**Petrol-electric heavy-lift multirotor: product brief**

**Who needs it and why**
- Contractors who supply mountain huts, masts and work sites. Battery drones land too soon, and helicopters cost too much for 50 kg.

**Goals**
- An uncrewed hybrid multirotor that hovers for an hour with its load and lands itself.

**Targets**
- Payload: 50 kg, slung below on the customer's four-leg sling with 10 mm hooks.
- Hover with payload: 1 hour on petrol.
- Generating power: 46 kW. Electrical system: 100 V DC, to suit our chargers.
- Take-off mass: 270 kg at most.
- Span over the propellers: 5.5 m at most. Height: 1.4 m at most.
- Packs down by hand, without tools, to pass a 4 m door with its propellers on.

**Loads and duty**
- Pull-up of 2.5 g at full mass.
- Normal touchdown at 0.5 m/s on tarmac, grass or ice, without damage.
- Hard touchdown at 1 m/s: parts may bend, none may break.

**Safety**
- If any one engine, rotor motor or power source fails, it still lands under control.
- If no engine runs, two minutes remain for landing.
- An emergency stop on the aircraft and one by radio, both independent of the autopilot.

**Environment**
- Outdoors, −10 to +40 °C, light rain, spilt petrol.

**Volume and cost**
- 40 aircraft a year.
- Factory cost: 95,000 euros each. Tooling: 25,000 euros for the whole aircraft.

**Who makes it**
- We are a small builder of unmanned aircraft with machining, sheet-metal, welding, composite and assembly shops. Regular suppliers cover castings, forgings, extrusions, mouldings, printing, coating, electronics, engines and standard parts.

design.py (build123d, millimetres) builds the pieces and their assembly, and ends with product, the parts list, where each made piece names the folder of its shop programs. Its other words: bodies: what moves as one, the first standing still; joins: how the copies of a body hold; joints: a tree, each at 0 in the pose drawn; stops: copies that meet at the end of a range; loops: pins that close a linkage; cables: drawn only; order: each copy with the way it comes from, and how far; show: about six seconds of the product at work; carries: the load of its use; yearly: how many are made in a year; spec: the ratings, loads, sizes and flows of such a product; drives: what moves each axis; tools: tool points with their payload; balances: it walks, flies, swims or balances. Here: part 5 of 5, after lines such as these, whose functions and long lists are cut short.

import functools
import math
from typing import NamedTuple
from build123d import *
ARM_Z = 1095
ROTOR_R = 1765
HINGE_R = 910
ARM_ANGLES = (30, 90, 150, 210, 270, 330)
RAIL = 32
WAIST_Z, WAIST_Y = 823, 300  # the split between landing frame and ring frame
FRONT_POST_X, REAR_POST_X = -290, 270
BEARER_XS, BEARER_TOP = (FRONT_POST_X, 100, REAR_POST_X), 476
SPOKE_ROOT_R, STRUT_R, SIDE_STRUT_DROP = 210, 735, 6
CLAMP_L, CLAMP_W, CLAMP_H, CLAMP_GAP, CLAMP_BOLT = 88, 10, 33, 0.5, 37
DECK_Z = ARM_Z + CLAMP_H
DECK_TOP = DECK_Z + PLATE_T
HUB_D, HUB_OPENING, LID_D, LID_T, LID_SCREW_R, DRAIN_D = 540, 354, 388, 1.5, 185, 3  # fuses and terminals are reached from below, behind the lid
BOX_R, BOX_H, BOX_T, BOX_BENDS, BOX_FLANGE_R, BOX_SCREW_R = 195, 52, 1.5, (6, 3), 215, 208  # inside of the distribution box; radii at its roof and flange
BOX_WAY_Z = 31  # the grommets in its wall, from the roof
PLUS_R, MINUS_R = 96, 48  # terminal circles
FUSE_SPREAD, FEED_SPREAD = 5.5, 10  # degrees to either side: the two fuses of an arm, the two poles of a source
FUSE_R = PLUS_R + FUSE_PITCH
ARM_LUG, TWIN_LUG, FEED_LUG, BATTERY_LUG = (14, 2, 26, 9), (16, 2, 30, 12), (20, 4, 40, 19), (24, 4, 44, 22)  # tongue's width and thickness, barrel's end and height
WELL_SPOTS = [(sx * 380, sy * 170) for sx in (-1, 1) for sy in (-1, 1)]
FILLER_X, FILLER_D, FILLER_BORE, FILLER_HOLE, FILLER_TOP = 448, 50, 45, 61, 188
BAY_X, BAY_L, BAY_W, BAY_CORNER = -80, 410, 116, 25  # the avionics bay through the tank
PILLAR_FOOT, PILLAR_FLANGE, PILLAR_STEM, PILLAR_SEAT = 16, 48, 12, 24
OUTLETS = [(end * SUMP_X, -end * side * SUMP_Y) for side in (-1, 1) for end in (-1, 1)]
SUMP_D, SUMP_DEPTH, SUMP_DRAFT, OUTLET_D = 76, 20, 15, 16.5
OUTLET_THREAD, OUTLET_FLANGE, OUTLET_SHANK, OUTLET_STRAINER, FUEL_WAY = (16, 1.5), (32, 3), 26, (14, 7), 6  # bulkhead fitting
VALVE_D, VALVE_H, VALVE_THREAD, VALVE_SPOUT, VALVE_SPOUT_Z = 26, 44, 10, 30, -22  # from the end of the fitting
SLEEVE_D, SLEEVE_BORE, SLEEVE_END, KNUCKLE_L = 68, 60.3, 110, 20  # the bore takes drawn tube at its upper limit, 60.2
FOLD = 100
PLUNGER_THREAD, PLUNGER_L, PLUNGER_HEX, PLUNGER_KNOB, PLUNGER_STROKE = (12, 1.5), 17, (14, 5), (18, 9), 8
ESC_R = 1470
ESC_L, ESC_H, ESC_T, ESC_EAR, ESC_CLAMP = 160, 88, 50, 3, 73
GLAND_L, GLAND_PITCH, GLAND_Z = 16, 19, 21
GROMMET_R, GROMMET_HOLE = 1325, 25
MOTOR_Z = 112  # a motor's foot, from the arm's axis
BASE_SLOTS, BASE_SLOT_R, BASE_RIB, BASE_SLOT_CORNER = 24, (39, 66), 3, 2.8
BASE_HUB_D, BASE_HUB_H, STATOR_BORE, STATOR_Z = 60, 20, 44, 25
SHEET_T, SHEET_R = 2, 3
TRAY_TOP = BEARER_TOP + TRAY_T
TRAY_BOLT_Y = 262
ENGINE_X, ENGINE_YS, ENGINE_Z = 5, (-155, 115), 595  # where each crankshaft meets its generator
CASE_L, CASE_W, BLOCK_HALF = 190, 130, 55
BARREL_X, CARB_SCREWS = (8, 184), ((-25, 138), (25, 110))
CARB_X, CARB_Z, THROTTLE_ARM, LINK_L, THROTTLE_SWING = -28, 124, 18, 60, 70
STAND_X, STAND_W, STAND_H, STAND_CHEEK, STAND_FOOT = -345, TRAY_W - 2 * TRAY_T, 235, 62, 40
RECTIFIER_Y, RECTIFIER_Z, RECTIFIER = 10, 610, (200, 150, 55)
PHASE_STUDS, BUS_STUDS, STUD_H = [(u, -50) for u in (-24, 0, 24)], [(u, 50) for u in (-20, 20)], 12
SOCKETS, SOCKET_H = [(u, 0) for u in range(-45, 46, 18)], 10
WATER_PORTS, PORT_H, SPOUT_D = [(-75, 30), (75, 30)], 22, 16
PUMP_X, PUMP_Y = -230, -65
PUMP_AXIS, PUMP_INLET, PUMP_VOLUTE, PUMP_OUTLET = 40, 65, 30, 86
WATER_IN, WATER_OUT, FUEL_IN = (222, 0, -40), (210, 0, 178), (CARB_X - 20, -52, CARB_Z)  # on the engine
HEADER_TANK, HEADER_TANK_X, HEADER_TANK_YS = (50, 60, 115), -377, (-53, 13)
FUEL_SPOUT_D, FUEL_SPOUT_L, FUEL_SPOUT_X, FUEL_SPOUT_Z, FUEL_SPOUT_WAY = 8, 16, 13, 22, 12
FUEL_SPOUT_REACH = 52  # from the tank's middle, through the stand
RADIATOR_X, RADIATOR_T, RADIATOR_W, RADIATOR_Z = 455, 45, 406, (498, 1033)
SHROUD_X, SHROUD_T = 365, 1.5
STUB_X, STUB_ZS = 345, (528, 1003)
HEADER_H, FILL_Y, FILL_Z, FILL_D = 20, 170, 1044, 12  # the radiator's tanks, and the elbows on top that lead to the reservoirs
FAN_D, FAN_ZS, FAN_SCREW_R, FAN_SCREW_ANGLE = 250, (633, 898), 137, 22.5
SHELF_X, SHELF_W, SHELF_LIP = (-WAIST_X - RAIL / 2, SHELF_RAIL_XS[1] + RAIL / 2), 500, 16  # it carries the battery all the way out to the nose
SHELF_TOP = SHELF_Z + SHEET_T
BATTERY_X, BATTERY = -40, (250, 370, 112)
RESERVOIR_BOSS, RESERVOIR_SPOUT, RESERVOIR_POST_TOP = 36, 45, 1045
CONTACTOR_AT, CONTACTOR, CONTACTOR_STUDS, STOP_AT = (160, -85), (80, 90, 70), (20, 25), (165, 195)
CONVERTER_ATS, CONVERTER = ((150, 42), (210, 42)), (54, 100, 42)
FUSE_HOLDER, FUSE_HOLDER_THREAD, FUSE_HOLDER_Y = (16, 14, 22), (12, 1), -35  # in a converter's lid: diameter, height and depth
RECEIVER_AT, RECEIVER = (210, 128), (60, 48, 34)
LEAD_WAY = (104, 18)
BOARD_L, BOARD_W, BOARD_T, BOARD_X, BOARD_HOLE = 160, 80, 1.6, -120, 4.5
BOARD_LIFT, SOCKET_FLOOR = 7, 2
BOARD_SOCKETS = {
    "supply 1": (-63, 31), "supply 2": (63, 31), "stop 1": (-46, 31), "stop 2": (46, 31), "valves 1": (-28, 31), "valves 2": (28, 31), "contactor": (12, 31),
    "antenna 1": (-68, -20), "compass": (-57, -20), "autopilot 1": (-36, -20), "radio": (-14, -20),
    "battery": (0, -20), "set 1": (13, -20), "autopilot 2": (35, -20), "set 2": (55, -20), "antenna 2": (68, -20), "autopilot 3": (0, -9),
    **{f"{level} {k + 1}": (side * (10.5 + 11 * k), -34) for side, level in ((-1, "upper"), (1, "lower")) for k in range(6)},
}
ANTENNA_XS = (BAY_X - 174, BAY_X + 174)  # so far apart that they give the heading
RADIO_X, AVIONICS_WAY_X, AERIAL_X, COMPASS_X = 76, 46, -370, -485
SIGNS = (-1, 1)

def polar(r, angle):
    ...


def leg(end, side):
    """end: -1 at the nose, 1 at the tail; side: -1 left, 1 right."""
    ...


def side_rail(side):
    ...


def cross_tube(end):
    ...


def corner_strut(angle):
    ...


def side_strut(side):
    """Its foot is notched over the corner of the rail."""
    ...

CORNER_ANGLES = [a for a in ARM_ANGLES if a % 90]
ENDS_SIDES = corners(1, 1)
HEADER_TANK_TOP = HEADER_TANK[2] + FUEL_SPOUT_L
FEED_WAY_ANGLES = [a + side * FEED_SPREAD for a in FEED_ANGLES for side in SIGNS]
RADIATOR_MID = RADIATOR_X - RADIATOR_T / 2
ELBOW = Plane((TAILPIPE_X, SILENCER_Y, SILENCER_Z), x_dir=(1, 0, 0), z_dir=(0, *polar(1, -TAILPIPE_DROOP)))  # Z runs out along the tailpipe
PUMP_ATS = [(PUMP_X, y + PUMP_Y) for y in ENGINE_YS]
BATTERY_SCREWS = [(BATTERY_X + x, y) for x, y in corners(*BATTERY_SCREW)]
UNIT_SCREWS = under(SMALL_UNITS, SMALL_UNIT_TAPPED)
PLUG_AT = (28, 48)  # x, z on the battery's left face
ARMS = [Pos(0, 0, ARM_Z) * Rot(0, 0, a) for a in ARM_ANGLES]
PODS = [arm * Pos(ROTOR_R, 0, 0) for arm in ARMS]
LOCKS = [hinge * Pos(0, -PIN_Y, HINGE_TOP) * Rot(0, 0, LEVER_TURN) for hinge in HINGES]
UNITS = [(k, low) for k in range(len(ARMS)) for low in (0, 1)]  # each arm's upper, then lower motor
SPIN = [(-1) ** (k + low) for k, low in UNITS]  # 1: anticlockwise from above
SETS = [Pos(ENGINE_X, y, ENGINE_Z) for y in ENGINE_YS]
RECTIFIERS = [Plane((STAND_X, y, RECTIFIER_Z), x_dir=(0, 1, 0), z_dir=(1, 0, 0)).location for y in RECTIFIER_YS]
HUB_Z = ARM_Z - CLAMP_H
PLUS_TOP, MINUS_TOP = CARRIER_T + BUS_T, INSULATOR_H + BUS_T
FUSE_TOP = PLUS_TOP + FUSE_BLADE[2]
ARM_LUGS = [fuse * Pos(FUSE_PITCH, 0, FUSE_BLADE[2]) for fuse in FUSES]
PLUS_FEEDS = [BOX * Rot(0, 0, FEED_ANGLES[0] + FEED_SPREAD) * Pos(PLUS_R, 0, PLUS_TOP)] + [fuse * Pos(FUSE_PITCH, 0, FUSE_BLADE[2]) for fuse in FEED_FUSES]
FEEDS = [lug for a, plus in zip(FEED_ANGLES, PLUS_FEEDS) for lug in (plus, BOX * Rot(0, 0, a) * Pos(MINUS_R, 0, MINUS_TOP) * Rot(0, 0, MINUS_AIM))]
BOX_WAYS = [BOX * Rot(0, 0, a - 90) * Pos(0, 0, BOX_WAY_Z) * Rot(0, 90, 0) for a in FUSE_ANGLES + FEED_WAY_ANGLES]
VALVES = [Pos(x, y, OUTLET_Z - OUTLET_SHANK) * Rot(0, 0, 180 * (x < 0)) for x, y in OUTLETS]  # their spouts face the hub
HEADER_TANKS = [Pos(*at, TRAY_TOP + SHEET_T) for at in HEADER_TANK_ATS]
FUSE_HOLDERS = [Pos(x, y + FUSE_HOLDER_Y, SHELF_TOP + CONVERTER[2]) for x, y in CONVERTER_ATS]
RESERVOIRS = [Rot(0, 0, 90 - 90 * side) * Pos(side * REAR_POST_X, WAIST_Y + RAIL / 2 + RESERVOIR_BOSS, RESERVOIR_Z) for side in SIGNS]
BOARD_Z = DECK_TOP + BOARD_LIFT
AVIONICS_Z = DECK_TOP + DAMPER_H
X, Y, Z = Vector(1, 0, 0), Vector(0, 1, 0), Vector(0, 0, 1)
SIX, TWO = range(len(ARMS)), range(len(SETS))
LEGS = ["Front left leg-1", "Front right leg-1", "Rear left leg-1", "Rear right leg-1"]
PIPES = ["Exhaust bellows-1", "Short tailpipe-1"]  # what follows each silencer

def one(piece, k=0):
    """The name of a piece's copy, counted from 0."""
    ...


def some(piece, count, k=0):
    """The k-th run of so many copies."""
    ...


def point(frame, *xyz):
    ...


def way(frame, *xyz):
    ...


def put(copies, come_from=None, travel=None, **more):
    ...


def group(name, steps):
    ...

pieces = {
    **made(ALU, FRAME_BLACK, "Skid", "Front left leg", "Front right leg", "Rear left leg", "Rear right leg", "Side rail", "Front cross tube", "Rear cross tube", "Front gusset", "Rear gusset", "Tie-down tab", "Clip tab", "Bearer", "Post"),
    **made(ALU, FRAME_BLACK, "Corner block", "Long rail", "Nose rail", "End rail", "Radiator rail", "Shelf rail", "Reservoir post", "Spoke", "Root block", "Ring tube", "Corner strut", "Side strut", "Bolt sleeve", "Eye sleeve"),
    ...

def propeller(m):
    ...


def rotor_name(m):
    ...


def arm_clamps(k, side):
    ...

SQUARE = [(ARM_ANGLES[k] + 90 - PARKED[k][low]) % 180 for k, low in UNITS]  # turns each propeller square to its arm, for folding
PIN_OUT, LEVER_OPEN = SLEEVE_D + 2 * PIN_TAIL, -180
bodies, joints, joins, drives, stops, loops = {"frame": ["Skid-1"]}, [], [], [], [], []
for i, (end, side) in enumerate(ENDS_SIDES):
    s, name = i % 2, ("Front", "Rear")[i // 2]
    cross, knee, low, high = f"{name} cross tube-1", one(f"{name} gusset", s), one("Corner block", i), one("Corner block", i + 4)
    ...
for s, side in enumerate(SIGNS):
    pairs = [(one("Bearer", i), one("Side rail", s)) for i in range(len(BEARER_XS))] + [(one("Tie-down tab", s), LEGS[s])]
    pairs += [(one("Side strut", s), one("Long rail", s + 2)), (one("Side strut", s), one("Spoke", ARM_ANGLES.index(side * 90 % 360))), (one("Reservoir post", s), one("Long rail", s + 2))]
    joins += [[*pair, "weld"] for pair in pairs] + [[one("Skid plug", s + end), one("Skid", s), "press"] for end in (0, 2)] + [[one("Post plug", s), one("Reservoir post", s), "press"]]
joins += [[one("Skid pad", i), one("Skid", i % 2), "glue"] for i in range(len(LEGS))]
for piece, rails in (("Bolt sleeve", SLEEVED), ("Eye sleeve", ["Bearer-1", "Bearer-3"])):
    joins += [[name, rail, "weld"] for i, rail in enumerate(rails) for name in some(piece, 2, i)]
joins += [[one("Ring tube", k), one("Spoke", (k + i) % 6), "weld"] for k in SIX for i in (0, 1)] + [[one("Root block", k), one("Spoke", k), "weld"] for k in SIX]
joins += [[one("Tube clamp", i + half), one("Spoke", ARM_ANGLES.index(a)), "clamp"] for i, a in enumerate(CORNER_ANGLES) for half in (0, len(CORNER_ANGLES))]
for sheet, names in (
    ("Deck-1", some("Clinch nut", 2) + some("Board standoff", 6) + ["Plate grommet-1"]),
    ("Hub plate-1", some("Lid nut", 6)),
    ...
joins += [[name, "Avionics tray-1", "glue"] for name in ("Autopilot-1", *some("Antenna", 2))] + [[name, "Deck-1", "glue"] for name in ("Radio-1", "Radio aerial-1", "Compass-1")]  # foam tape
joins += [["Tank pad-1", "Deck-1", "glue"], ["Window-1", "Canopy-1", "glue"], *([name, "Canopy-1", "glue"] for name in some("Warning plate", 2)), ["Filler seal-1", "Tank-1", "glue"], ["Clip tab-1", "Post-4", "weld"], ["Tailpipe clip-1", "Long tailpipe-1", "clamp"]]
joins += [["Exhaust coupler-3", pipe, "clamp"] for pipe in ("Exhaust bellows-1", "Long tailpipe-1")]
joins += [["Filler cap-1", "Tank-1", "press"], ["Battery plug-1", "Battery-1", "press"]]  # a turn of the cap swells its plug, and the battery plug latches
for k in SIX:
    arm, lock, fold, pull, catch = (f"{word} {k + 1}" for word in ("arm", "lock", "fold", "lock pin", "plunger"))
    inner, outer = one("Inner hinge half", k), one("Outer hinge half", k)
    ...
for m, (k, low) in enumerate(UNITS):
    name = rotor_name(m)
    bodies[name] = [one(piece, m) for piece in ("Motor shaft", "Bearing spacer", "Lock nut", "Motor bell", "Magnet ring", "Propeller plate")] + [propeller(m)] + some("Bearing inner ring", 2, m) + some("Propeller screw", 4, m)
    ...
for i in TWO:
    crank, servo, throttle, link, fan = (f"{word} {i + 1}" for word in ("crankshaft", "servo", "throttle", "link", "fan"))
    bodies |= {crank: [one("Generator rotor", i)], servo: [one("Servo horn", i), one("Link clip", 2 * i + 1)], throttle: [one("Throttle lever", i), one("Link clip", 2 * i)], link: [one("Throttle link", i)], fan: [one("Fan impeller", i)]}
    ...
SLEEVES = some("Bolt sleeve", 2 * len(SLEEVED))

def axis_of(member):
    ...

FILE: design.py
def landing_frame_steps():
    steps = [put(some("Corner block", 4)), put(some("Long rail", 2) + ["Nose rail-1", "Radiator rail-1"], -Z, 40), put(some("Post", 4), -Z, 20)]
    steps += [put(LEGS[i], -axis_of(leg(*ends)), 20) for i, ends in enumerate(ENDS_SIDES)]
    steps += [put(one("Side rail", s), -side_rail(side).plane.z_dir, 420) for s, side in enumerate(SIGNS)] + [put(some("Bearer", 3), -Z, 120)]
    for name, end in zip(("Front", "Rear"), SIGNS):
        down = -cross_tube(end).plane.z_dir
        steps += [put(f"{name} cross tube-1", down, 400)] + [put(one(f"{name} gusset", s), down - Y * side * 0.6, 60) for s, side in enumerate(SIGNS)]
    steps += [put(SLEEVES[:6] + SLEEVES[8:14], -Z, 40), put(SLEEVES[6:8], X, 40), put(some("Eye sleeve", 4), X, 40), put("Clip tab-1", -X, 20)]
    return steps + [put(some("Tie-down tab", 2), X, 20)] + [put(one("Skid", s), -side_rail(side).plane.z_dir, 40) for s, side in enumerate(SIGNS)]


def ring_frame_steps():
    steps = [put(some("Spoke", 6))] + [put(one("Root block", k), (*polar(-1, a), 0), 60) for k, a in enumerate(ARM_ANGLES)]
    steps += [put(one("Ring tube", k), (*polar(1, a + 30), 0), 250) for k, a in enumerate(ARM_ANGLES)]
    steps += [put(one("Corner strut", i), -axis_of(corner_strut(a)), 60) for i, a in enumerate(CORNER_ANGLES)]
    steps += [put(one("Side strut", s), -axis_of(side_strut(side)), 70) for s, side in enumerate(SIGNS)]
    steps += [put(some("Corner block", 4, 1), -Z, 20), put(some("Long rail", 2, 1) + ["Nose rail-2", "End rail-1"], -Z, 50), put(some("Shelf rail", 2), -Z, 40), put(SLEEVES[14:24], -Z, 40)]
    return steps + [put(some("Reservoir post", 2), Z, 20), put(SLEEVES[24:], Y, 40), put(some("Post plug", 2), Z, 15)]


def through_the_filler(x, y):
    """A fitting is drawn to its sump on a wire; to the nose it passes between the avionics bay and the pillars' wells."""
    lane, well_x = math.copysign((BAY_W / 2 + WELL_SPOTS[-1][1] - PILLAR_FLANGE) / 2, y), WELL_SPOTS[-1][0]
    along = [[0, lane - y, 0], [well_x - x, 0, 0], [FILLER_X - well_x, -lane, 0]] if x < 0 else [[FILLER_X - x, -y, 0]]
    return [[0, 0, SUMP_DEPTH + OUTLET_SHANK + 6], *along, [0, 0, 200]]


def hub_steps():
    """The distribution box on the hub plate, and the tank, the deck and the shelf with all that stands on them."""
    return [
        group("distribution box", [
            put("Distribution box-1"), *(put(one("Box grommet", i), way(place, 0, 1, 0), 10) for i, place in enumerate(BOX_WAYS)),
            put(["Busbar carrier-1", *some("Insulator", 15), *some("Feed insulator", 2)], -Z, 60), put(some("Carrier screw", 3) + some("Insulator screw", 17), Z, 15),
            put(["Plus busbar-1", "Minus busbar-1"], -Z, 50), put(some("Arm fuse", 12) + some("Feed fuse", 2), -Z, 50),
            put(some("Busbar screw", 3) + some("Minus bar screw", 3) + some("Terminal screw", 12) + some("Feed screw", 2), -Z, 50),
        ]),
        group("hub", [put("Hub plate-1"), put(some("Lid nut", 6), Z, 10), put("@distribution box", Z, 20), put(some("Box screw", 6), Z, 70)]),
        group("tank", [
            put("Tank-1"),
            *(put(one(piece, i), path=through_the_filler(*spot)) for i, spot in enumerate(OUTLETS) for piece in ("Outlet seal", "Outlet bush")),
            put(some("Outlet nut", 4), -Z, 30), put(some("Valve sealing ring", 4), -Z, 10), put(some("Fuel valve", 4), -Z, 20), put("Filler seal-1", Z, 40),
        ]),
        group("deck", [
            put("Deck-1"), put(some("Clinch nut", 2) + some("Board standoff", 6) + ["Plate grommet-1", "Radio aerial-1", "Compass-1"], -Z, 15), put(["Interface board-1", "Radio-1", "Tank pad-1", *some("Damper", 4)], Z, 15),
            put(some("Board screw", 6), Z, 12), put(some("Damper screw", 4), -Z, 12), put("Avionics tray-1", Z, 10), put(some("Damper screw", 4, 1), Z, 12),
            put(["Autopilot-1", *some("Antenna", 2), "Sheet grommet-2", "Sheet grommet-3"], Z, 10),
        ]),
        group("shelf", [
            put("Shelf-1"), put(some("Battery nut", 4) + ["Sheet grommet-1"], -Z, 10), put(some("Shelf nut", 6), Z, 10),
            put(["Contactor-1", "Stop button-1", "Stop receiver-1", *some("Converter", 2)], Z, 25), put(some("Fuse holder", 2), Z, 25), put(some("Unit screw", len(UNIT_SCREWS)), -Z, 20),
        ]),
    ]


def upper_body_steps():
    """Built on the bench, where a straight driver reaches the hub from both sides. Each arm's leads are laid in its spoke before their lugs are screwed down."""
    return [
        *ring_frame_steps(),
        put("@hub", path=[[0, 0, -65], [-900, 0, 0]]), put(some("Root screw", 24), -Z, 25), put(some("Tube clamp", 4), Z, 35), put(some("Tube clamp", 4, 1), -Z, 35),
        put("@deck", Z, 90), put(some("Root screw", 24, 1) + some("Deck bolt", 8), Z, 85), put(some("Deck nut", 8), -Z, 15),
        *(put(name, path=[[0, 0, -11], way(place, -20, 0, 0), [0, 0, -40]]) for name, place in zip(some("Arm lug", 12) + some("Feed lug", 4)[::2], ARM_LUGS + PLUS_FEEDS[1:])),
        put(some("Twin lug", 6) + some("Battery lug", 2) + some("Feed lug", 4)[1::2], -Z, 50),
        put(some("Terminal screw", 30)[12:] + some("Feed screw", 6)[2:] + some("Feed fuse screw", 2), -Z, 50),
        put("Box lid-1", -Z, 10), put(some("Lid screw", 6), -Z, 15),
        put("@tank", Z, 200), put(some("Tank washer", 4), Z, 110), put(some("Tank pillar", 4), Z, 110), put(some("Pillar screw", 4), -Z, 90),
        put("@shelf", path=[[0, 0, 20], [-900, 0, 0]]), put(some("Shelf bolt", 4), -Z, 45),
        *(step for s, side in enumerate(SIGNS) for step in (put(one("Reservoir", s), Y * side, 20), put(some("Reservoir bolt", 2, s), -Y * side, 45))),
    ]


def generating_set_steps(i):
    steps = [put([one("Engine", i), one("Generator rotor", i)])]
    for name, side in (("Left", -Y), ("Right", Y)):
        steps += [put(one(f"{name} engine bracket", i), side, 20), put(some(f"{name} bracket screw", 2, i), side, 25)]
    steps += [put(some("Rubber mount", 4, i), -Z, 20), put(some("Upper mount nut", 4, i), Z, 15)]
    steps += [put([one("Carburettor", i), one("Throttle lever", i)], path=[[-10, 0, 0], [0, 0, 150]]), put(some("Carburettor screw", 2, i), -X, 20)]
    steps += [put([one("Servo", i), one("Servo horn", i)], Y, 45), put(some("Servo screw", 2, i), Y, 15), put(one("Throttle link", i), Y, 10), put(some("Link clip", 2, i), -X, 8)]
    steps += [put(one("Air filter", i), -X, 20), put(one("Silencer", i), Y, 20), put(some("Exhaust screw", 2, i), Y, 20), put(one("Heat shield", i), Z, 60), put(some("Shield screw", 2, i), Z, 12)]
    return steps


def motor_steps(m):
    up = Z * (-1) ** m
    bearings = [[one(f"Bearing {ring} ring", 2 * m + i) for ring in ("outer", "inner")] for i in (0, 1)]
    return [
        group(f"bell {m + 1}", [put(one("Motor bell", m)), put(one("Magnet ring", m), -up, 40), put(one("Motor shaft", m), -up, 80)]),
        group(f"motor {m + 1}", [
            put(one("Motor base", m)), put(bearings[0], -up, 25), put(one("Bearing spacer", m), up, 50), put(bearings[1], up, 20), put(one("Circlip", m), up, 10),
            put(one("Stator", m), up, 47), put(f"@bell {m + 1}", up, 65),
            put(one("Lock nut", m), -up, 15), put(one("Motor post", m), -up, 10), put(some("Motor screw", 4, m), -up, 95),
        ]),
    ]


def arm_steps(k):
    out, side = Vector(way(ARMS[k], 1, 0, 0)), Vector(way(ARMS[k], 0, 1, 0))

    def half(name, i):
        return [put(one(name, k)), put(one("Knuckle liner", 2 * k + i), out * SIGNS[i], 115), put(one("Keeper", 2 * k + i), Z, 10), put(one("Keeper screw", 2 * k + i), Z, 35)]

    def bolted(i):
        return [put([one("Fitted bolt", 2 * k + i), one("Hinge bolt", 2 * k + i)] + some("Ear screw", 2, 2 * k + i), side, 85), put([one("Fitted nut", 2 * k + i), one("Hinge nut", 2 * k + i)], -side, 20)]

    bushes = [put([one("Hinge bush", k), one("Lock bush", 2 * k)], Z, 50), put(one("Lock bush", 2 * k + 1), Z, 30), put(some("Buffer", 2, k), -out, 10)]
    steps = [put(one("Arm tube", k)), put(f"@outer half {k + 1}", -out, 95), *bolted(1), put(one("Pod sleeve", k), out, 175), put(one("Pod block", k), out, 75), put(one("Pod bolt", k), side, 85), put(one("Pod nut", k), -side, 20)]
    for i, toward in enumerate((side, -side)):
        steps += [put(arm_clamps(k, i) + [one("Grommet", 2 * k + i)], toward, 35), put(one("Motor controller", 2 * k + i), toward, 10)]
    steps += [put(some("Controller bolt", 4, k), side, 85), put(some("Controller nut", 4, k), -side, 15)]
    steps += [put(f"@motor {2 * k + 1}", Z, 25), put(f"@motor {2 * k + 2}", -Z, 25), put(some("Post screw", 4, k), side, 70), put(one("Pod cover", k), out, 10), put(some("Cover screw", 4, k), out, 12)]
    return [
        *motor_steps(2 * k), *motor_steps(2 * k + 1),
        group(f"inner half {k + 1}", half("Inner hinge half", 0)), group(f"outer half {k + 1}", half("Outer hinge half", 1) + bushes), group(f"arm {k + 1}", steps),
        group(f"lock {k + 1}", [put(one("Lock pin", k)), put(one("Lock lever", k), Z, 10), put(one("Lever screw", k), Z, 15)]),
        put(f"@inner half {k + 1}", out, 95), *bolted(0), put(f"@arm {k + 1}", out, 40), put(one("Pivot pin", k), Z, 80), put(one("Pivot clip", k), side, 18),
        put(f"@lock {k + 1}", Z, PIN_OUT, turn={"at": point(LOCKS[k], 0, 0, 0), "axis": Z, "angle": LEVER_OPEN}), put([one("Plunger body", k), one("Plunger pin", k)], Z, 30),
    ]


order = [
    *landing_frame_steps(),
    put(some("Skid plug", 2), X, 20), put(some("Skid plug", 2, 1), Z, 20), put(some("Skid pad", 4), -Z, 20), put(some("Payload eye", 4), -X, 50), put(some("Eye nut", 4), X, 15),
    *(group(f"generating set {i + 1}", generating_set_steps(i)) for i in TWO),
    group("shroud", [put("Fan shroud-1"), *(put([one("Fan frame", i), one("Fan impeller", i)], -X, 10) for i in TWO), put(some("Fan screw", 8), X, 15)]),
    group("cooler", [put("Radiator-1"), put("@shroud", -X, 120), put(some("Shroud screw", 2), -Y, 15), put(some("Shroud screw", 2, 1), Y, 15)]),
    group("rectifiers", [put("Rectifier stand-1"), put(some("Rectifier", 2), X, 10), put(some("Rectifier screw", 8), -X, 15)]),
    group("plant", [
        put("Plant tray-1"), put(some("Tray nut", 6), Z, 10), put(some("Coolant pump", 2), Z, 30), put("@generating set 1", Z, 350), put("@generating set 2", Z, 350), put(some("Lower mount nut", 8), -Z, 20),
        put("@rectifiers", Z, 30), put(some("Stand bolt", 2), Z, 20), put(some("Stand nut", 2), -Z, 15),
        *(step for s, side in enumerate(SIGNS) for step in (put(some("Cheek bolt", 2, s), Y * side, 15), put(some("Cheek nut", 2, s), -Y * side, 15))),
        put(some("Header tank", 2), -X, 70), put("@cooler", Z, 30), put(some("Pump screw", 4) + some("Header tank screw", 4) + some("Radiator screw", 2), -Z, 20),
    ]),
    put("@plant", Z, 400), put(some("Tray bolt", 6), -Z, 45),
    put(some("Radiator stay", 2), Z, 100), put(some("Stay screw", 4), X, 15), put(some("Stay bolt", 2), X, 50),
    *(put(one("Stay nut", s), path=[[-14, 0, 0], [0, side * 40, 0], [0, 0, 300]]) for s, side in enumerate(SIGNS)),
    put(some("Exhaust coupler", 2), ELBOW.z_dir, 45), put(PIPES, ELBOW.z_dir, 440), put("Exhaust coupler-3", ELBOW.z_dir, 240), put("Long tailpipe-1", ELBOW.z_dir, 240),
    put("Tailpipe clip-1", ELBOW.z_dir, 130), put("Clip bolt-1", ELBOW.y_dir, 20),
    *hub_steps(), group("upper body", upper_body_steps()),
    put("@upper body", Z, 250), put(some("Waist bolt", 4), Z, 85), put(some("Waist nut", 4), -Z, 20), put(some("Tie bolt", 6), -Z, 80), put(some("Tie nut", 4), Z, 15),
    *(step for k in SIX for step in arm_steps(k)),
    group("canopy", [put("Canopy-1"), put("Window-1", -Z, 10), *(put(one("Warning plate", s), Y * side, 10) for s, side in enumerate(SIGNS))]),
    put("@canopy", Z, 200), put(some("Canopy washer", 4), Z, 30), put(some("Canopy screw", 4) + some("Thumb screw", 2) + ["Filler cap-1"], Z, 30),
    put("Battery-1", -X, 700),
    *(put(one("Battery screw", i), path=[[0, 0, 30], [0, math.copysign(900, y), 0]]) for i, (x, y) in enumerate(BATTERY_SCREWS)),
    put("Battery plug-1", -Y, 20),
    *(put(propeller(m), path=[[0, 0, 25 - 50 * low], way(ARMS[k], 900, 0, 0)]) for m, (k, low) in enumerate(UNITS)),
    *(step for low, up in enumerate((Z, -Z)) for step in (
        put([one("Propeller plate", 2 * k + low) for k in SIX], up, 10),
        put([name for k in SIX for name in some("Propeller screw", 4, 2 * k + low)], up, 40),
    )),
]

# ---------------------------------------------------------------- cables and hoses
BEND, HOSE_BEND = 3.6, 64  # bend radius: of a cable, in diameters, and of a coolant hose
COIL_FROM, COIL_R, COIL_PITCH, COIL_TURNS = 270, 18, 120, 4  # in each spoke the leads are heat-set to a spiral, which gives up 80 mm to the fold and draws it back
UNDER_DECK = DECK_Z - 6
SHELF_GAP_Y = (SHELF_W / 2 + WAIST_Y - RAIL / 2) / 2  # between the shelf and a long rail, beside the battery's way
FUEL_HOSE = 12  # 6 mm bore, in a fire sleeve
RED, BLACK, BLUE, GREY = "#c02a14 rubber", "black rubber", "#1840b0 rubber", "#55585c rubber"


def cable(d, finish, route, frame=Location(), body=lambda spot: "frame"):
    """A cable laid from corner to corner of a route in this frame, each corner rounded."""
    route = [Vector(corner) for corner in route]
    ways = [(b - a).normalized() for a, b in zip(route, route[1:])]
    through = [(route[0], ways[0])]
    for corner, before, after in zip(route[1:], ways, ways[1:]):
        reach = min(BEND * d, HOSE_BEND) * math.tan(math.radians(before.get_angle(after)) / 2)
        through += [(corner - before * reach, before), (corner + after * reach, after)][reach < 0.01:]
    through.append((route[-1], ways[-1]))
    return {"d": d, "finish": finish, "through": [[body(spot), point(frame, *spot), way(frame, *along)] for spot, along in through]}


def from_board(socket, to, rise):
    """Up from a socket of the interface board and across the avionics bay."""
    x, y = BOARD_SOCKETS[socket]
    return [(BOARD_X + x, y, BOARD_Z + BOARD_T + SOCKET_FLOOR), (BOARD_X + x, y, BOARD_Z + rise), (*to, BOARD_Z + rise)]


def through_deck(socket, hole, z=UNDER_DECK):
    """From the board down through the deck's grommet."""
    return from_board(socket, hole, 22 + 5 * (list(BOARD_SOCKETS).index(socket) % 8)) + [(*hole, z)]


def arm_cables(k):
    """Each controller has its own pair of feeders and its own signal lead. They pass above and below the hinge's cross bolts, in a braided sleeve."""
    arm, found = f"arm {k + 1}", []
    body = lambda spot: arm if spot.X > HINGE_R else "frame"
    gland, inboard, outboard = CLAMP_H + GLAND_Z, ESC_R - ESC_L / 2 - GLAND_L, ESC_R + ESC_L / 2 + GLAND_L
    roof = HUB_Z + BOX_H - ARM_Z
    for level, side in (("upper", 1), ("lower", -1)):
        def along(angle, y, z, rise):
            """From the spoke to the controller; y and z in the hinge."""
            coil = [(COIL_FROM + COIL_PITCH * i / 6, *polar(COIL_R, angle + 60 * i * side)) for i in range(6 * COIL_TURNS + 1)]
            hinge = [(HINGE_R + end * SLEEVE_END, y, z) for end in SIGNS]
            return [*coil, *hinge, (GROMMET_R - 90, y, z), (GROMMET_R - 6, 4.2, 6.2 * rise), (GROMMET_R + 6, gland, 6.2 * rise), (inboard, gland, GLAND_PITCH * rise)]

        plus_z, minus_z = roof - FUSE_TOP - ARM_LUG[3] / 2, roof - MINUS_TOP - TWIN_LUG[3] / 2
        plus = [(*polar(r, FUSE_SPREAD), plus_z) for r in (FUSE_R + ARM_LUG[2], SPOKE_ROOT_R + 10)] + along(20, 4.2, 12.5, 1)
        minus = [(MINUS_R + TWIN_LUG[2], 4, minus_z), (BOX_R, 13.8, minus_z - 1.5), (SPOKE_ROOT_R + 20, 13.8, minus_z - 1.5)] + along(-55, 4.2, -12.5, -1)
        found += [cable(8, finish, [(x, side * y, z) for x, y, z in route], ARMS[k], body) for finish, route in ((RED, plus), (BLACK, minus))]
        lane = roof + BOX_T + 2.5
        in_hub = through_deck(f"{level} {k + 1}", point(ARMS[k], 15, 4 * side, 0)[:2], ARM_Z + lane)
        signal = [(SPOKE_ROOT_R + 20, 4, lane)] + along(70, 2.1, 6.2, 0)
        found.append(cable(4, GREY, [point(ARMS[k].inverse(), *spot) for spot in in_hub] + [(x, side * y, z) for x, y, z in signal], ARMS[k], body))
        for i in range(3):
            x, y = polar(55, 180 - 360 / BASE_SLOTS * (i + 1))
            z = GLAND_PITCH * (1 - i)
            phase = [(outboard, gland, z), (outboard + 50 + 20 * i, gland, z), (ROTOR_R + x, y, 62), (ROTOR_R + x, y, MOTOR_Z + BASE_HUB_H)]
            found.append(cable(6, BLACK, phase, ARMS[k] * Rot(90 - 90 * side, 0, 0), lambda spot: arm))
    return found


def on_rectifier(i, spot, height):
    """A terminal of a generator controller, in the frame of its set."""
    return point(SETS[i].inverse() * RECTIFIERS[i], *spot, RECTIFIER[2] + height)


def contactor_stud(pole, side):
    """pole: -1 plus, 1 minus; side: -1 toward the battery, 1 toward the busbars."""
    return Vector(CONTACTOR_AT[0] - pole * CONTACTOR_STUDS[0], CONTACTOR_AT[1] + side * CONTACTOR_STUDS[1], SHELF_TOP + CONTACTOR[2] + STUD_H + 9)


def into_the_box(n, lug, r):
    """From this radius through a grommet to the n-th feed lug."""
    angle, z = -FEED_WAY_ANGLES[n ^ 1], HUB_Z + BOX_H - BOX_WAY_Z
    end = point(FEEDS[n], lug[2], 0, lug[3] / 2)
    return [(*polar(r, angle), z), (*polar(max(BOX_R - 15, math.hypot(*end[:2]) + 15), angle), z), end]


def to_the_shelf(socket, side, slot, z):
    """From the board, between two spokes and round the hub plate's rim, down to this height."""
    lane = Rot(0, 0, 60 * side) * Pos(0, 5.2 * (slot - 1.5), 0)
    rim = point(lane, HUB_D / 2 + 17, 0, 0)[:2]
    return through_deck(socket, point(lane, 9, 0, 0)[:2]) + [(*rim, UNDER_DECK), (*rim, z)]


def set_cables(i):
    own, y, side = SETS[i].inverse(), ENGINE_YS[i], SIGNS[i]
    floor, lane, lane_y = TRAY_TOP - ENGINE_Z + 11, WAIST_Z - ENGINE_Z - 20, (-84, -71)[i]
    pump, servo, engine, fan, supply, bus = (Vector(on_rectifier(i, spot, SOCKET_H)) for spot in SOCKETS)
    cold, warm = (Vector(on_rectifier(i, spot, PORT_H)) for spot in WATER_PORTS)
    pump_foot, riser = Vector(point(own, *PUMP_ATS[i], TRAY_TOP)), STUB_X - ENGINE_X - HOSE_BEND - 1

    def rising(socket, out, z):
        return [socket, socket + X * out, (socket.X + out, socket.Y, z)]

    routes = []
    for start, stud in zip(((-76, -62), (-70, -76), (-57, -84)), PHASE_STUDS):
        end = Vector(on_rectifier(i, stud, STUD_H + 5.5))
        routes.append((11, RED, [(-18, *start), (-50, *start), (-150, end.Y - 8, floor), (end.X, end.Y, floor), end]))
    rim = Vector(SHROUD_X - 42, 0, FAN_ZS[i]) + (0, *polar(FAN_D / 2 + 2, (180, -70)[i]))
    fan_rim = [(SHROUD_X - 115, y + lane_y, rim.Z), rim - X * 25, rim] if i == 0 else [rim - X * 40, rim]
    routes += [
        (5, BLACK, [*rising(pump, 22, -15), (pump.X + 22, pump_foot.Y + 10, pump_foot.Z + PUMP_AXIS + 25)]),
        (4, BLACK, [*rising(servo, 30, lane - 8), (CARB_X - 50, 0, lane - 8), (CARB_X - 10, 0, CARB_Z + LINK_L + 4)]),
        (6, BLACK, [*rising(engine, 45, lane - 10), (-70, -40, lane - 10), (BARREL_X[0] - 4, -40, WATER_OUT[2])]),
        (6, BLACK, [*rising(fan, 60, lane), (-130, lane_y, lane), (CASE_L, lane_y, lane), *(point(own, *spot) for spot in fan_rim)]),
        (20, BLUE, [(STUB_X - ENGINE_X, 0, STUB_ZS[0] - ENGINE_Z), (290, 0, STUB_ZS[0] - ENGINE_Z), (222, -104, -68), (-60, -104, -68), pump_foot + (PUMP_INLET + 30, 0, PUMP_AXIS), pump_foot + (PUMP_INLET, 0, PUMP_AXIS)]),
        (20, BLACK, [pump_foot + (PUMP_VOLUTE, 0, PUMP_OUTLET), (pump_foot.X + PUMP_VOLUTE, cold.Y, cold.Z), cold]),
        (20, BLACK, [warm, warm + X * 55, (-150, 58, floor), (0, 45, floor), (WATER_IN[0], 0, floor), WATER_IN]),
        (20, BLACK, [WATER_OUT, (riser, 0, WATER_OUT[2]), (riser, 0, STUB_ZS[1] - ENGINE_Z), point(own, STUB_X, y, STUB_ZS[1])]),
    ]
    found = [cable(*route, SETS[i]) for route in routes]
    tank_y = RESERVOIRS[i].position.Y
    found.append(cable(16, BLACK, [(RADIATOR_MID, side * RADIATOR_W / 2, FILL_Z), (RADIATOR_MID, tank_y, FILL_Z), (REAR_POST_X + RESERVOIR_SPOUT, tank_y, FILL_Z)]))

    # The feeds rise between shelf and long rail, ahead of the silencers and beside the battery's way.
    gap_y = side * SHELF_GAP_Y
    for pole, (finish, spot) in enumerate(zip((RED, BLACK), BUS_STUDS)):
        start, forward = Vector(point(RECTIFIERS[i], *spot, RECTIFIER[2] + STUD_H + 7.5)), pole == i
        tail = into_the_box(2 + 2 * i + pole, FEED_LUG, gap_y * side / math.sin(math.radians(60 - FEED_SPREAD)) if forward else HUB_D / 2)
        up = (tail[0][0] + 34 * (not forward), gap_y) if forward else (-190, gap_y)
        found.append(cable(15, finish, [start, start + Z * 70, (*up, WAIST_Z - 15), *([] if forward else [(*up, tail[0][2])]), *tail]))

    def to_socket(socket, spot):
        """Down through the shelf, and forward over the right engine, away from the silencer."""
        x, y, z = LEAD_WAY[0] + spot[0], LEAD_WAY[1] + spot[1], WAIST_Z - 8
        return [(x, y, z), (x - 44, y + 32, z), (-160, y + 32, z), *rising(Vector(point(SETS[i], *socket)), 32, z)[::-1]]

    outlet = Vector(*CONVERTER_ATS[i], SHELF_TOP + CONVERTER[2]) + Y * 35
    power, orders, control = to_socket(supply, (0, 7.2 * i - 3.6)), to_socket(bus, (12 * i - 6, 9 * i - 4.5)), to_the_shelf(f"set {i + 1}", side, 0, HUB_Z - 40)
    found.append(cable(7, BLACK, [outlet, outlet + Z * 27, (*power[0][:2], outlet.Z + 27), *power]))
    found.append(cable(4, GREY, [*control, (*orders[0][:2], control[-1][2]), *orders]))

    tap_x, outlet = CONTACTOR_AT[0] + 40 * i - 10, FUSE_HOLDERS[i].position + Z * FUSE_HOLDER[1]
    found.append(cable(7, BLACK, [(tap_x, CONTACTOR_AT[1] + CONTACTOR[1] / 2, SHELF_TOP + 20), (tap_x, CONVERTER_ATS[i][1] - CONVERTER[1] / 2, SHELF_TOP + 20)]))
    feed = to_the_shelf(f"supply {i + 1}", side, 1, HUB_Z - 50)
    found.append(cable(5, BLACK, feed + [(outlet.X, outlet.Y, feed[-1][2]), outlet]))
    return found

def fuel_lines(i):
    """Both hoses from the valves run down to the header tank, the tail one along the tray and up into its low spout, clear of the exhausts and of all that is live."""
    side, header, (nose, tail) = SIGNS[i], HEADER_TANKS[i], VALVES[2 * i:2 * i + 2]
    front, rear = (Vector(point(header, end * FUEL_SPOUT_X, 0, HEADER_TANK_TOP)) for end in SIGNS)
    low, inlet = Vector(point(header, FUEL_SPOUT_REACH, 0, FUEL_SPOUT_Z)), Vector(point(SETS[i], *FUEL_IN))
    fore, aft = (Vector(point(valve, -VALVE_SPOUT, 0, VALVE_SPOUT_Z)) for valve in (nose, tail))
    gap, drop, lane = (fore.X + 45, side * SHELF_GAP_Y), (SHROUD_X - 20, -side * (RADIATOR_W / 2 + 32)), sum(ENGINE_YS) / 2
    floor, over = TRAY_TOP + (FUEL_HOSE + 1) * (i + 0.5), TRAY_TOP + STAND_H + 20
    across = (HEADER_TANK_YS[1], -TRAY_BOLT_Y + 20)[i == 0]
    hoses = [
        [fore, (gap[0], fore.Y, fore.Z), (*gap, SHELF_TOP + 130), (*gap, WAIST_Z - 45), (front.X - 12, side * 150, over + 20), front + Z * 40, front],
        [aft, (drop[0], aft.Y, aft.Z), (*drop, FAN_ZS[1] + 80), (*drop, floor), (REAR_POST_X, lane, floor), (PUMP_X + 30, lane, floor), low + X * 30, low],
        [rear, *([rear + Z * 30] if i == 0 else []), (rear.X, across, over), (PUMP_X, across, over), inlet - X * 110, inlet],
    ]
    found = [cable(FUEL_HOSE, BLACK, route) for route in hoses]
    for end, valve in zip(SIGNS, (nose, tail)):
        plug = Vector(point(valve, -VALVE_D / 2, 0, VALVE_SPOUT_Z + 12))
        toward = math.copysign(1, plug.Y)
        found.append(cable(4, BLACK, through_deck(f"valves {i + 1}", (3 * end, 3 * toward)) + [(end * 300, 45 * toward, UNDER_DECK), plug - X * end * 25, plug]))
    return found


def hub_cables():
    found = []
    for n, (pole, finish) in enumerate(zip(SIGNS, (RED, BLACK))):
        stud, tail = contactor_stud(pole, 1), into_the_box(n, BATTERY_LUG, HUB_D / 2 + 35)
        found.append(cable(18, finish, [stud, (*tail[0][:2], stud.Z), *tail]))
        plug = Vector(BATTERY_X + PLUG_AT[0] + 34, -BATTERY[1] / 2 - 17, SHELF_TOP + PLUG_AT[1] + 12 * pole)
        stud = contactor_stud(pole, -1)
        found.append(cable(18, finish, [plug, plug + X * 25, (stud.X, plug.Y, stud.Z), stud]))
    stop, receiver = to_the_shelf("stop 1", 1, 3, HUB_Z - 60), to_the_shelf("stop 2", 1, 2, HUB_Z - 70)
    coils, manager = to_the_shelf("contactor", -1, 2, HUB_Z - 60), to_the_shelf("battery", -1, 3, HUB_Z - 70)
    coils_at, plug_top = Vector(CONTACTOR_AT[0] - CONTACTOR[0] / 2, CONTACTOR_AT[1], SHELF_TOP + 45), (BATTERY_X + PLUG_AT[0], -BATTERY[1] / 2 - 20)
    tray, aerial_hole = AVIONICS_Z + SHEET_T, (-9, -3)
    found += [
        cable(4, BLACK, stop + [(*STOP_AT, stop[-1][2]), (*STOP_AT, SHELF_TOP + 68)]),
        cable(4, BLACK, receiver + [(*RECEIVER_AT, receiver[-1][2]), (*RECEIVER_AT, SHELF_TOP + RECEIVER[2])]),
        *(cable(4, BLACK, [(x, RECEIVER_AT[1] + RECEIVER[1] / 2, SHELF_TOP + z), (x, STOP_AT[1] - 30, SHELF_TOP + z)]) for x, z in ((189, 10), (189, 24))),
        cable(4, BLACK, coils + [(coils_at.X - 18, coils_at.Y, coils[-1][2]), coils_at - X * 18, coils_at]),
        cable(4, GREY, manager + [(*plug_top, manager[-1][2]), (*plug_top, SHELF_TOP + PLUG_AT[1] + 29)]),
        cable(3, BLACK, [(RADIO_X - 20, -20, DECK_TOP + 20), (RADIO_X - 20, -20, DECK_TOP + 36), (*aerial_hole, DECK_TOP + 36), (*aerial_hole, UNDER_DECK), (AERIAL_X + 20, 0, UNDER_DECK)]),
        cable(3.5, GREY, through_deck("compass", (-9, 3)) + [(AERIAL_X, 26, UNDER_DECK), (COMPASS_X + 20, 0, UNDER_DECK)]),
        cable(4, GREY, from_board("radio", (RADIO_X - 20, 22), 36) + [(RADIO_X - 20, 22, DECK_TOP + 20)]),
    ]
    way_x = AVIONICS_WAY_X
    for name, d, hole, end in (
        ("autopilot 1", 6, (-way_x, -4), (-23, -4, tray + 16)), ("autopilot 2", 6, (-way_x, 4), (-23, 4, tray + 16)), ("autopilot 3", 4, (way_x - 5, 0), (23, 0, tray + 16)),
        ("antenna 1", 3.5, (-way_x - 6, 0), (ANTENNA_XS[0] + 22, 0, tray + 8)), ("antenna 2", 3.5, (way_x, 0), (ANTENNA_XS[1] - 22, 0, tray + 8)),
    ):
        found.append(cable(d, GREY, from_board(name, hole, 26) + [(*hole, end[2]), end]))
    return found


# Rails
#   100 V bus (88.8 to 100.8 V): three sources, each with its own fuse, normally open contactor and pair of leads to the busbars, so
#     that no one part carries all the lift. Two generator controllers give 260 A each on 70 mm2, with a second 300 A fuse on the plus
#     busbar that clears a fault in their leads off the bus; the battery gives 550 A for two minutes on 95 mm2. A loaded hover takes
#     440 A and the motors' rating 700 A; the autopilot holds their sum under 1070 A.
#     Neither pole is tied to the frame, and the busbars, shut in their box, are live only once the aircraft is armed.
#   24 V: two converters, 33 A each, from fused taps: the first before the battery's contactor, the second after it. Each feeds one
#     generator controller (22 A with its fan and pump) and, through a 5 A fuse in its lid, its own half of the interface board (1.4 A
#     at most). Either half feeds the radio through a diode.
#   5 V: a regulator in each half of the board, 2 A, for one of the autopilot's two inputs and, fused, one satellite receiver.
#   RUN 1 and RUN 2, 24 V: each half of the board sends a fused loop through one pole of the stop button and one relay of the stop receiver,
#     by its own lead and its own link between the two. The autopilot reads both, and arms only after it has seen both fall and rise.
# Drivers and inputs
#   Rotor motors, 12: a controller each (120 A at peak), with its own 125 A fuse, 16 mm2 pair and PWM line from the autopilot;
#     three 10 mm2 phase leads in the open air. The upper six report on CAN 1, the lower six on CAN 2, at 125 kbit/s; no lift
#     depends on either bus. They run sensorless and have no brake.
#   Motor-generators, 2: their generator controllers start and load them over three 35 mm2 leads, and take orders over one CAN
#     bus each; without orders they hold the bus voltage. Each also drives its throttle servo, ignition, coolant pump and fan,
#     and reads Hall sensors and head temperature, by a lead from its row of sockets. Ignition and contactor need its RUN.
#   Fuel valves, 4: shut without current. An engine's two hang on its RUN and on a transistor of their own, so the autopilot can shut
#     off one engine's fuel or both in flight, and land on the battery. Their senders, in series, give the level at the tank's middle.
#   Battery contactor: open without current. Either RUN holds it, through a diode, a resetting fuse and the ARM transistor. With the
#     battery plug pulled it drops out and the valves shut, so the next battery starts through the precharge with the drives dead.
#   Compass, first satellite receiver: CAN 1. Battery manager, second receiver: CAN 2. The two receivers also give the heading.
#     Radio: serial lead and 24 V from the board, coax to its aerial.
#   Stop: the button on the shelf, or the stop receiver, whose sender the operator holds outside the rotors, opens both loops, without
#     the autopilot. That drops all three contactors, cuts both ignitions and shuts all four valves. An open lead or a blown fuse in one
#     loop stops that engine only, and is seen at once; the aircraft lands on the other one and the battery.
# Hoses have screw clamps, leads are tied to the frame and end in latching keyed plugs or booted lugs; only the lugs in the hub are drawn
cables = [*(lead for k in SIX for lead in arm_cables(k)), *(lead for i in TWO for lead in set_cables(i) + fuel_lines(i)), *hub_cables()]


def on_all(joint, value):
    """The same move on all six arms."""
    return {joint.format(k + 1): value for k in SIX}


product = {
    "name": "Hybrid heavy-lift multirotor",
    "yearly": 40,
    "pieces": pieces,
    "bodies": bodies,
    "joins": joins,
    "joints": joints,
    "stops": stops,
    "loops": loops,
    "drives": drives,
    "cables": cables,
    "tools": [{"on": "Payload eye-1", "at": [(FRONT_POST_X + REAR_POST_X) / 2, 0, BEARER_TOP - RAIL / 2], "payload_kg": 50}],  # the load is slung between all four eyes
    "balances": True,
    "carries": [{"on": some("Payload eye", 4), "newtons": 490}],
    "order": order,
    "show": [
        *({"move": move, "seconds": 0.3} for move in (on_all("plunger {}", PLUNGER_STROKE), on_all("lock pin {}.turn", LEVER_OPEN))),
        {"move": on_all("lock pin {}.slide", PIN_OUT) | {rotor_name(m): turn for m, turn in enumerate(SQUARE)}, "seconds": 0.4},
        *({"move": on_all("fold {}", angle), "seconds": 0.9} for angle in (FOLD, 0)),
        *({"move": on_all(joint, 0), "seconds": 0.3} for joint in ("lock pin {}.slide", "lock pin {}.turn", "plunger {}")),
        {"move": {f"{word} {i + 1}": turn for i in TWO for word, turn in (("crankshaft", 720), ("fan", 720), ("servo", THROTTLE_SWING))} | {rotor_name(m): 360 * SPIN[m] for m in range(len(UNITS))}, "seconds": 1.2},
        {"move": {f"{word} {i + 1}": 2160 for i in TWO for word in ("crankshaft", "fan")} | {rotor_name(m): 1440 * SPIN[m] for m in range(len(UNITS))}, "seconds": 2.5, "steady": True},
    ],
    "spec": {
        "grams": 162000, "volts": 100, "watts": 46000, "run_hours": 1,
        "loads": [{"on": "Pod block-2", "newtons": 860, "way": Z, "at": point(PODS[1], 0, 0, 0)}],
    },
}
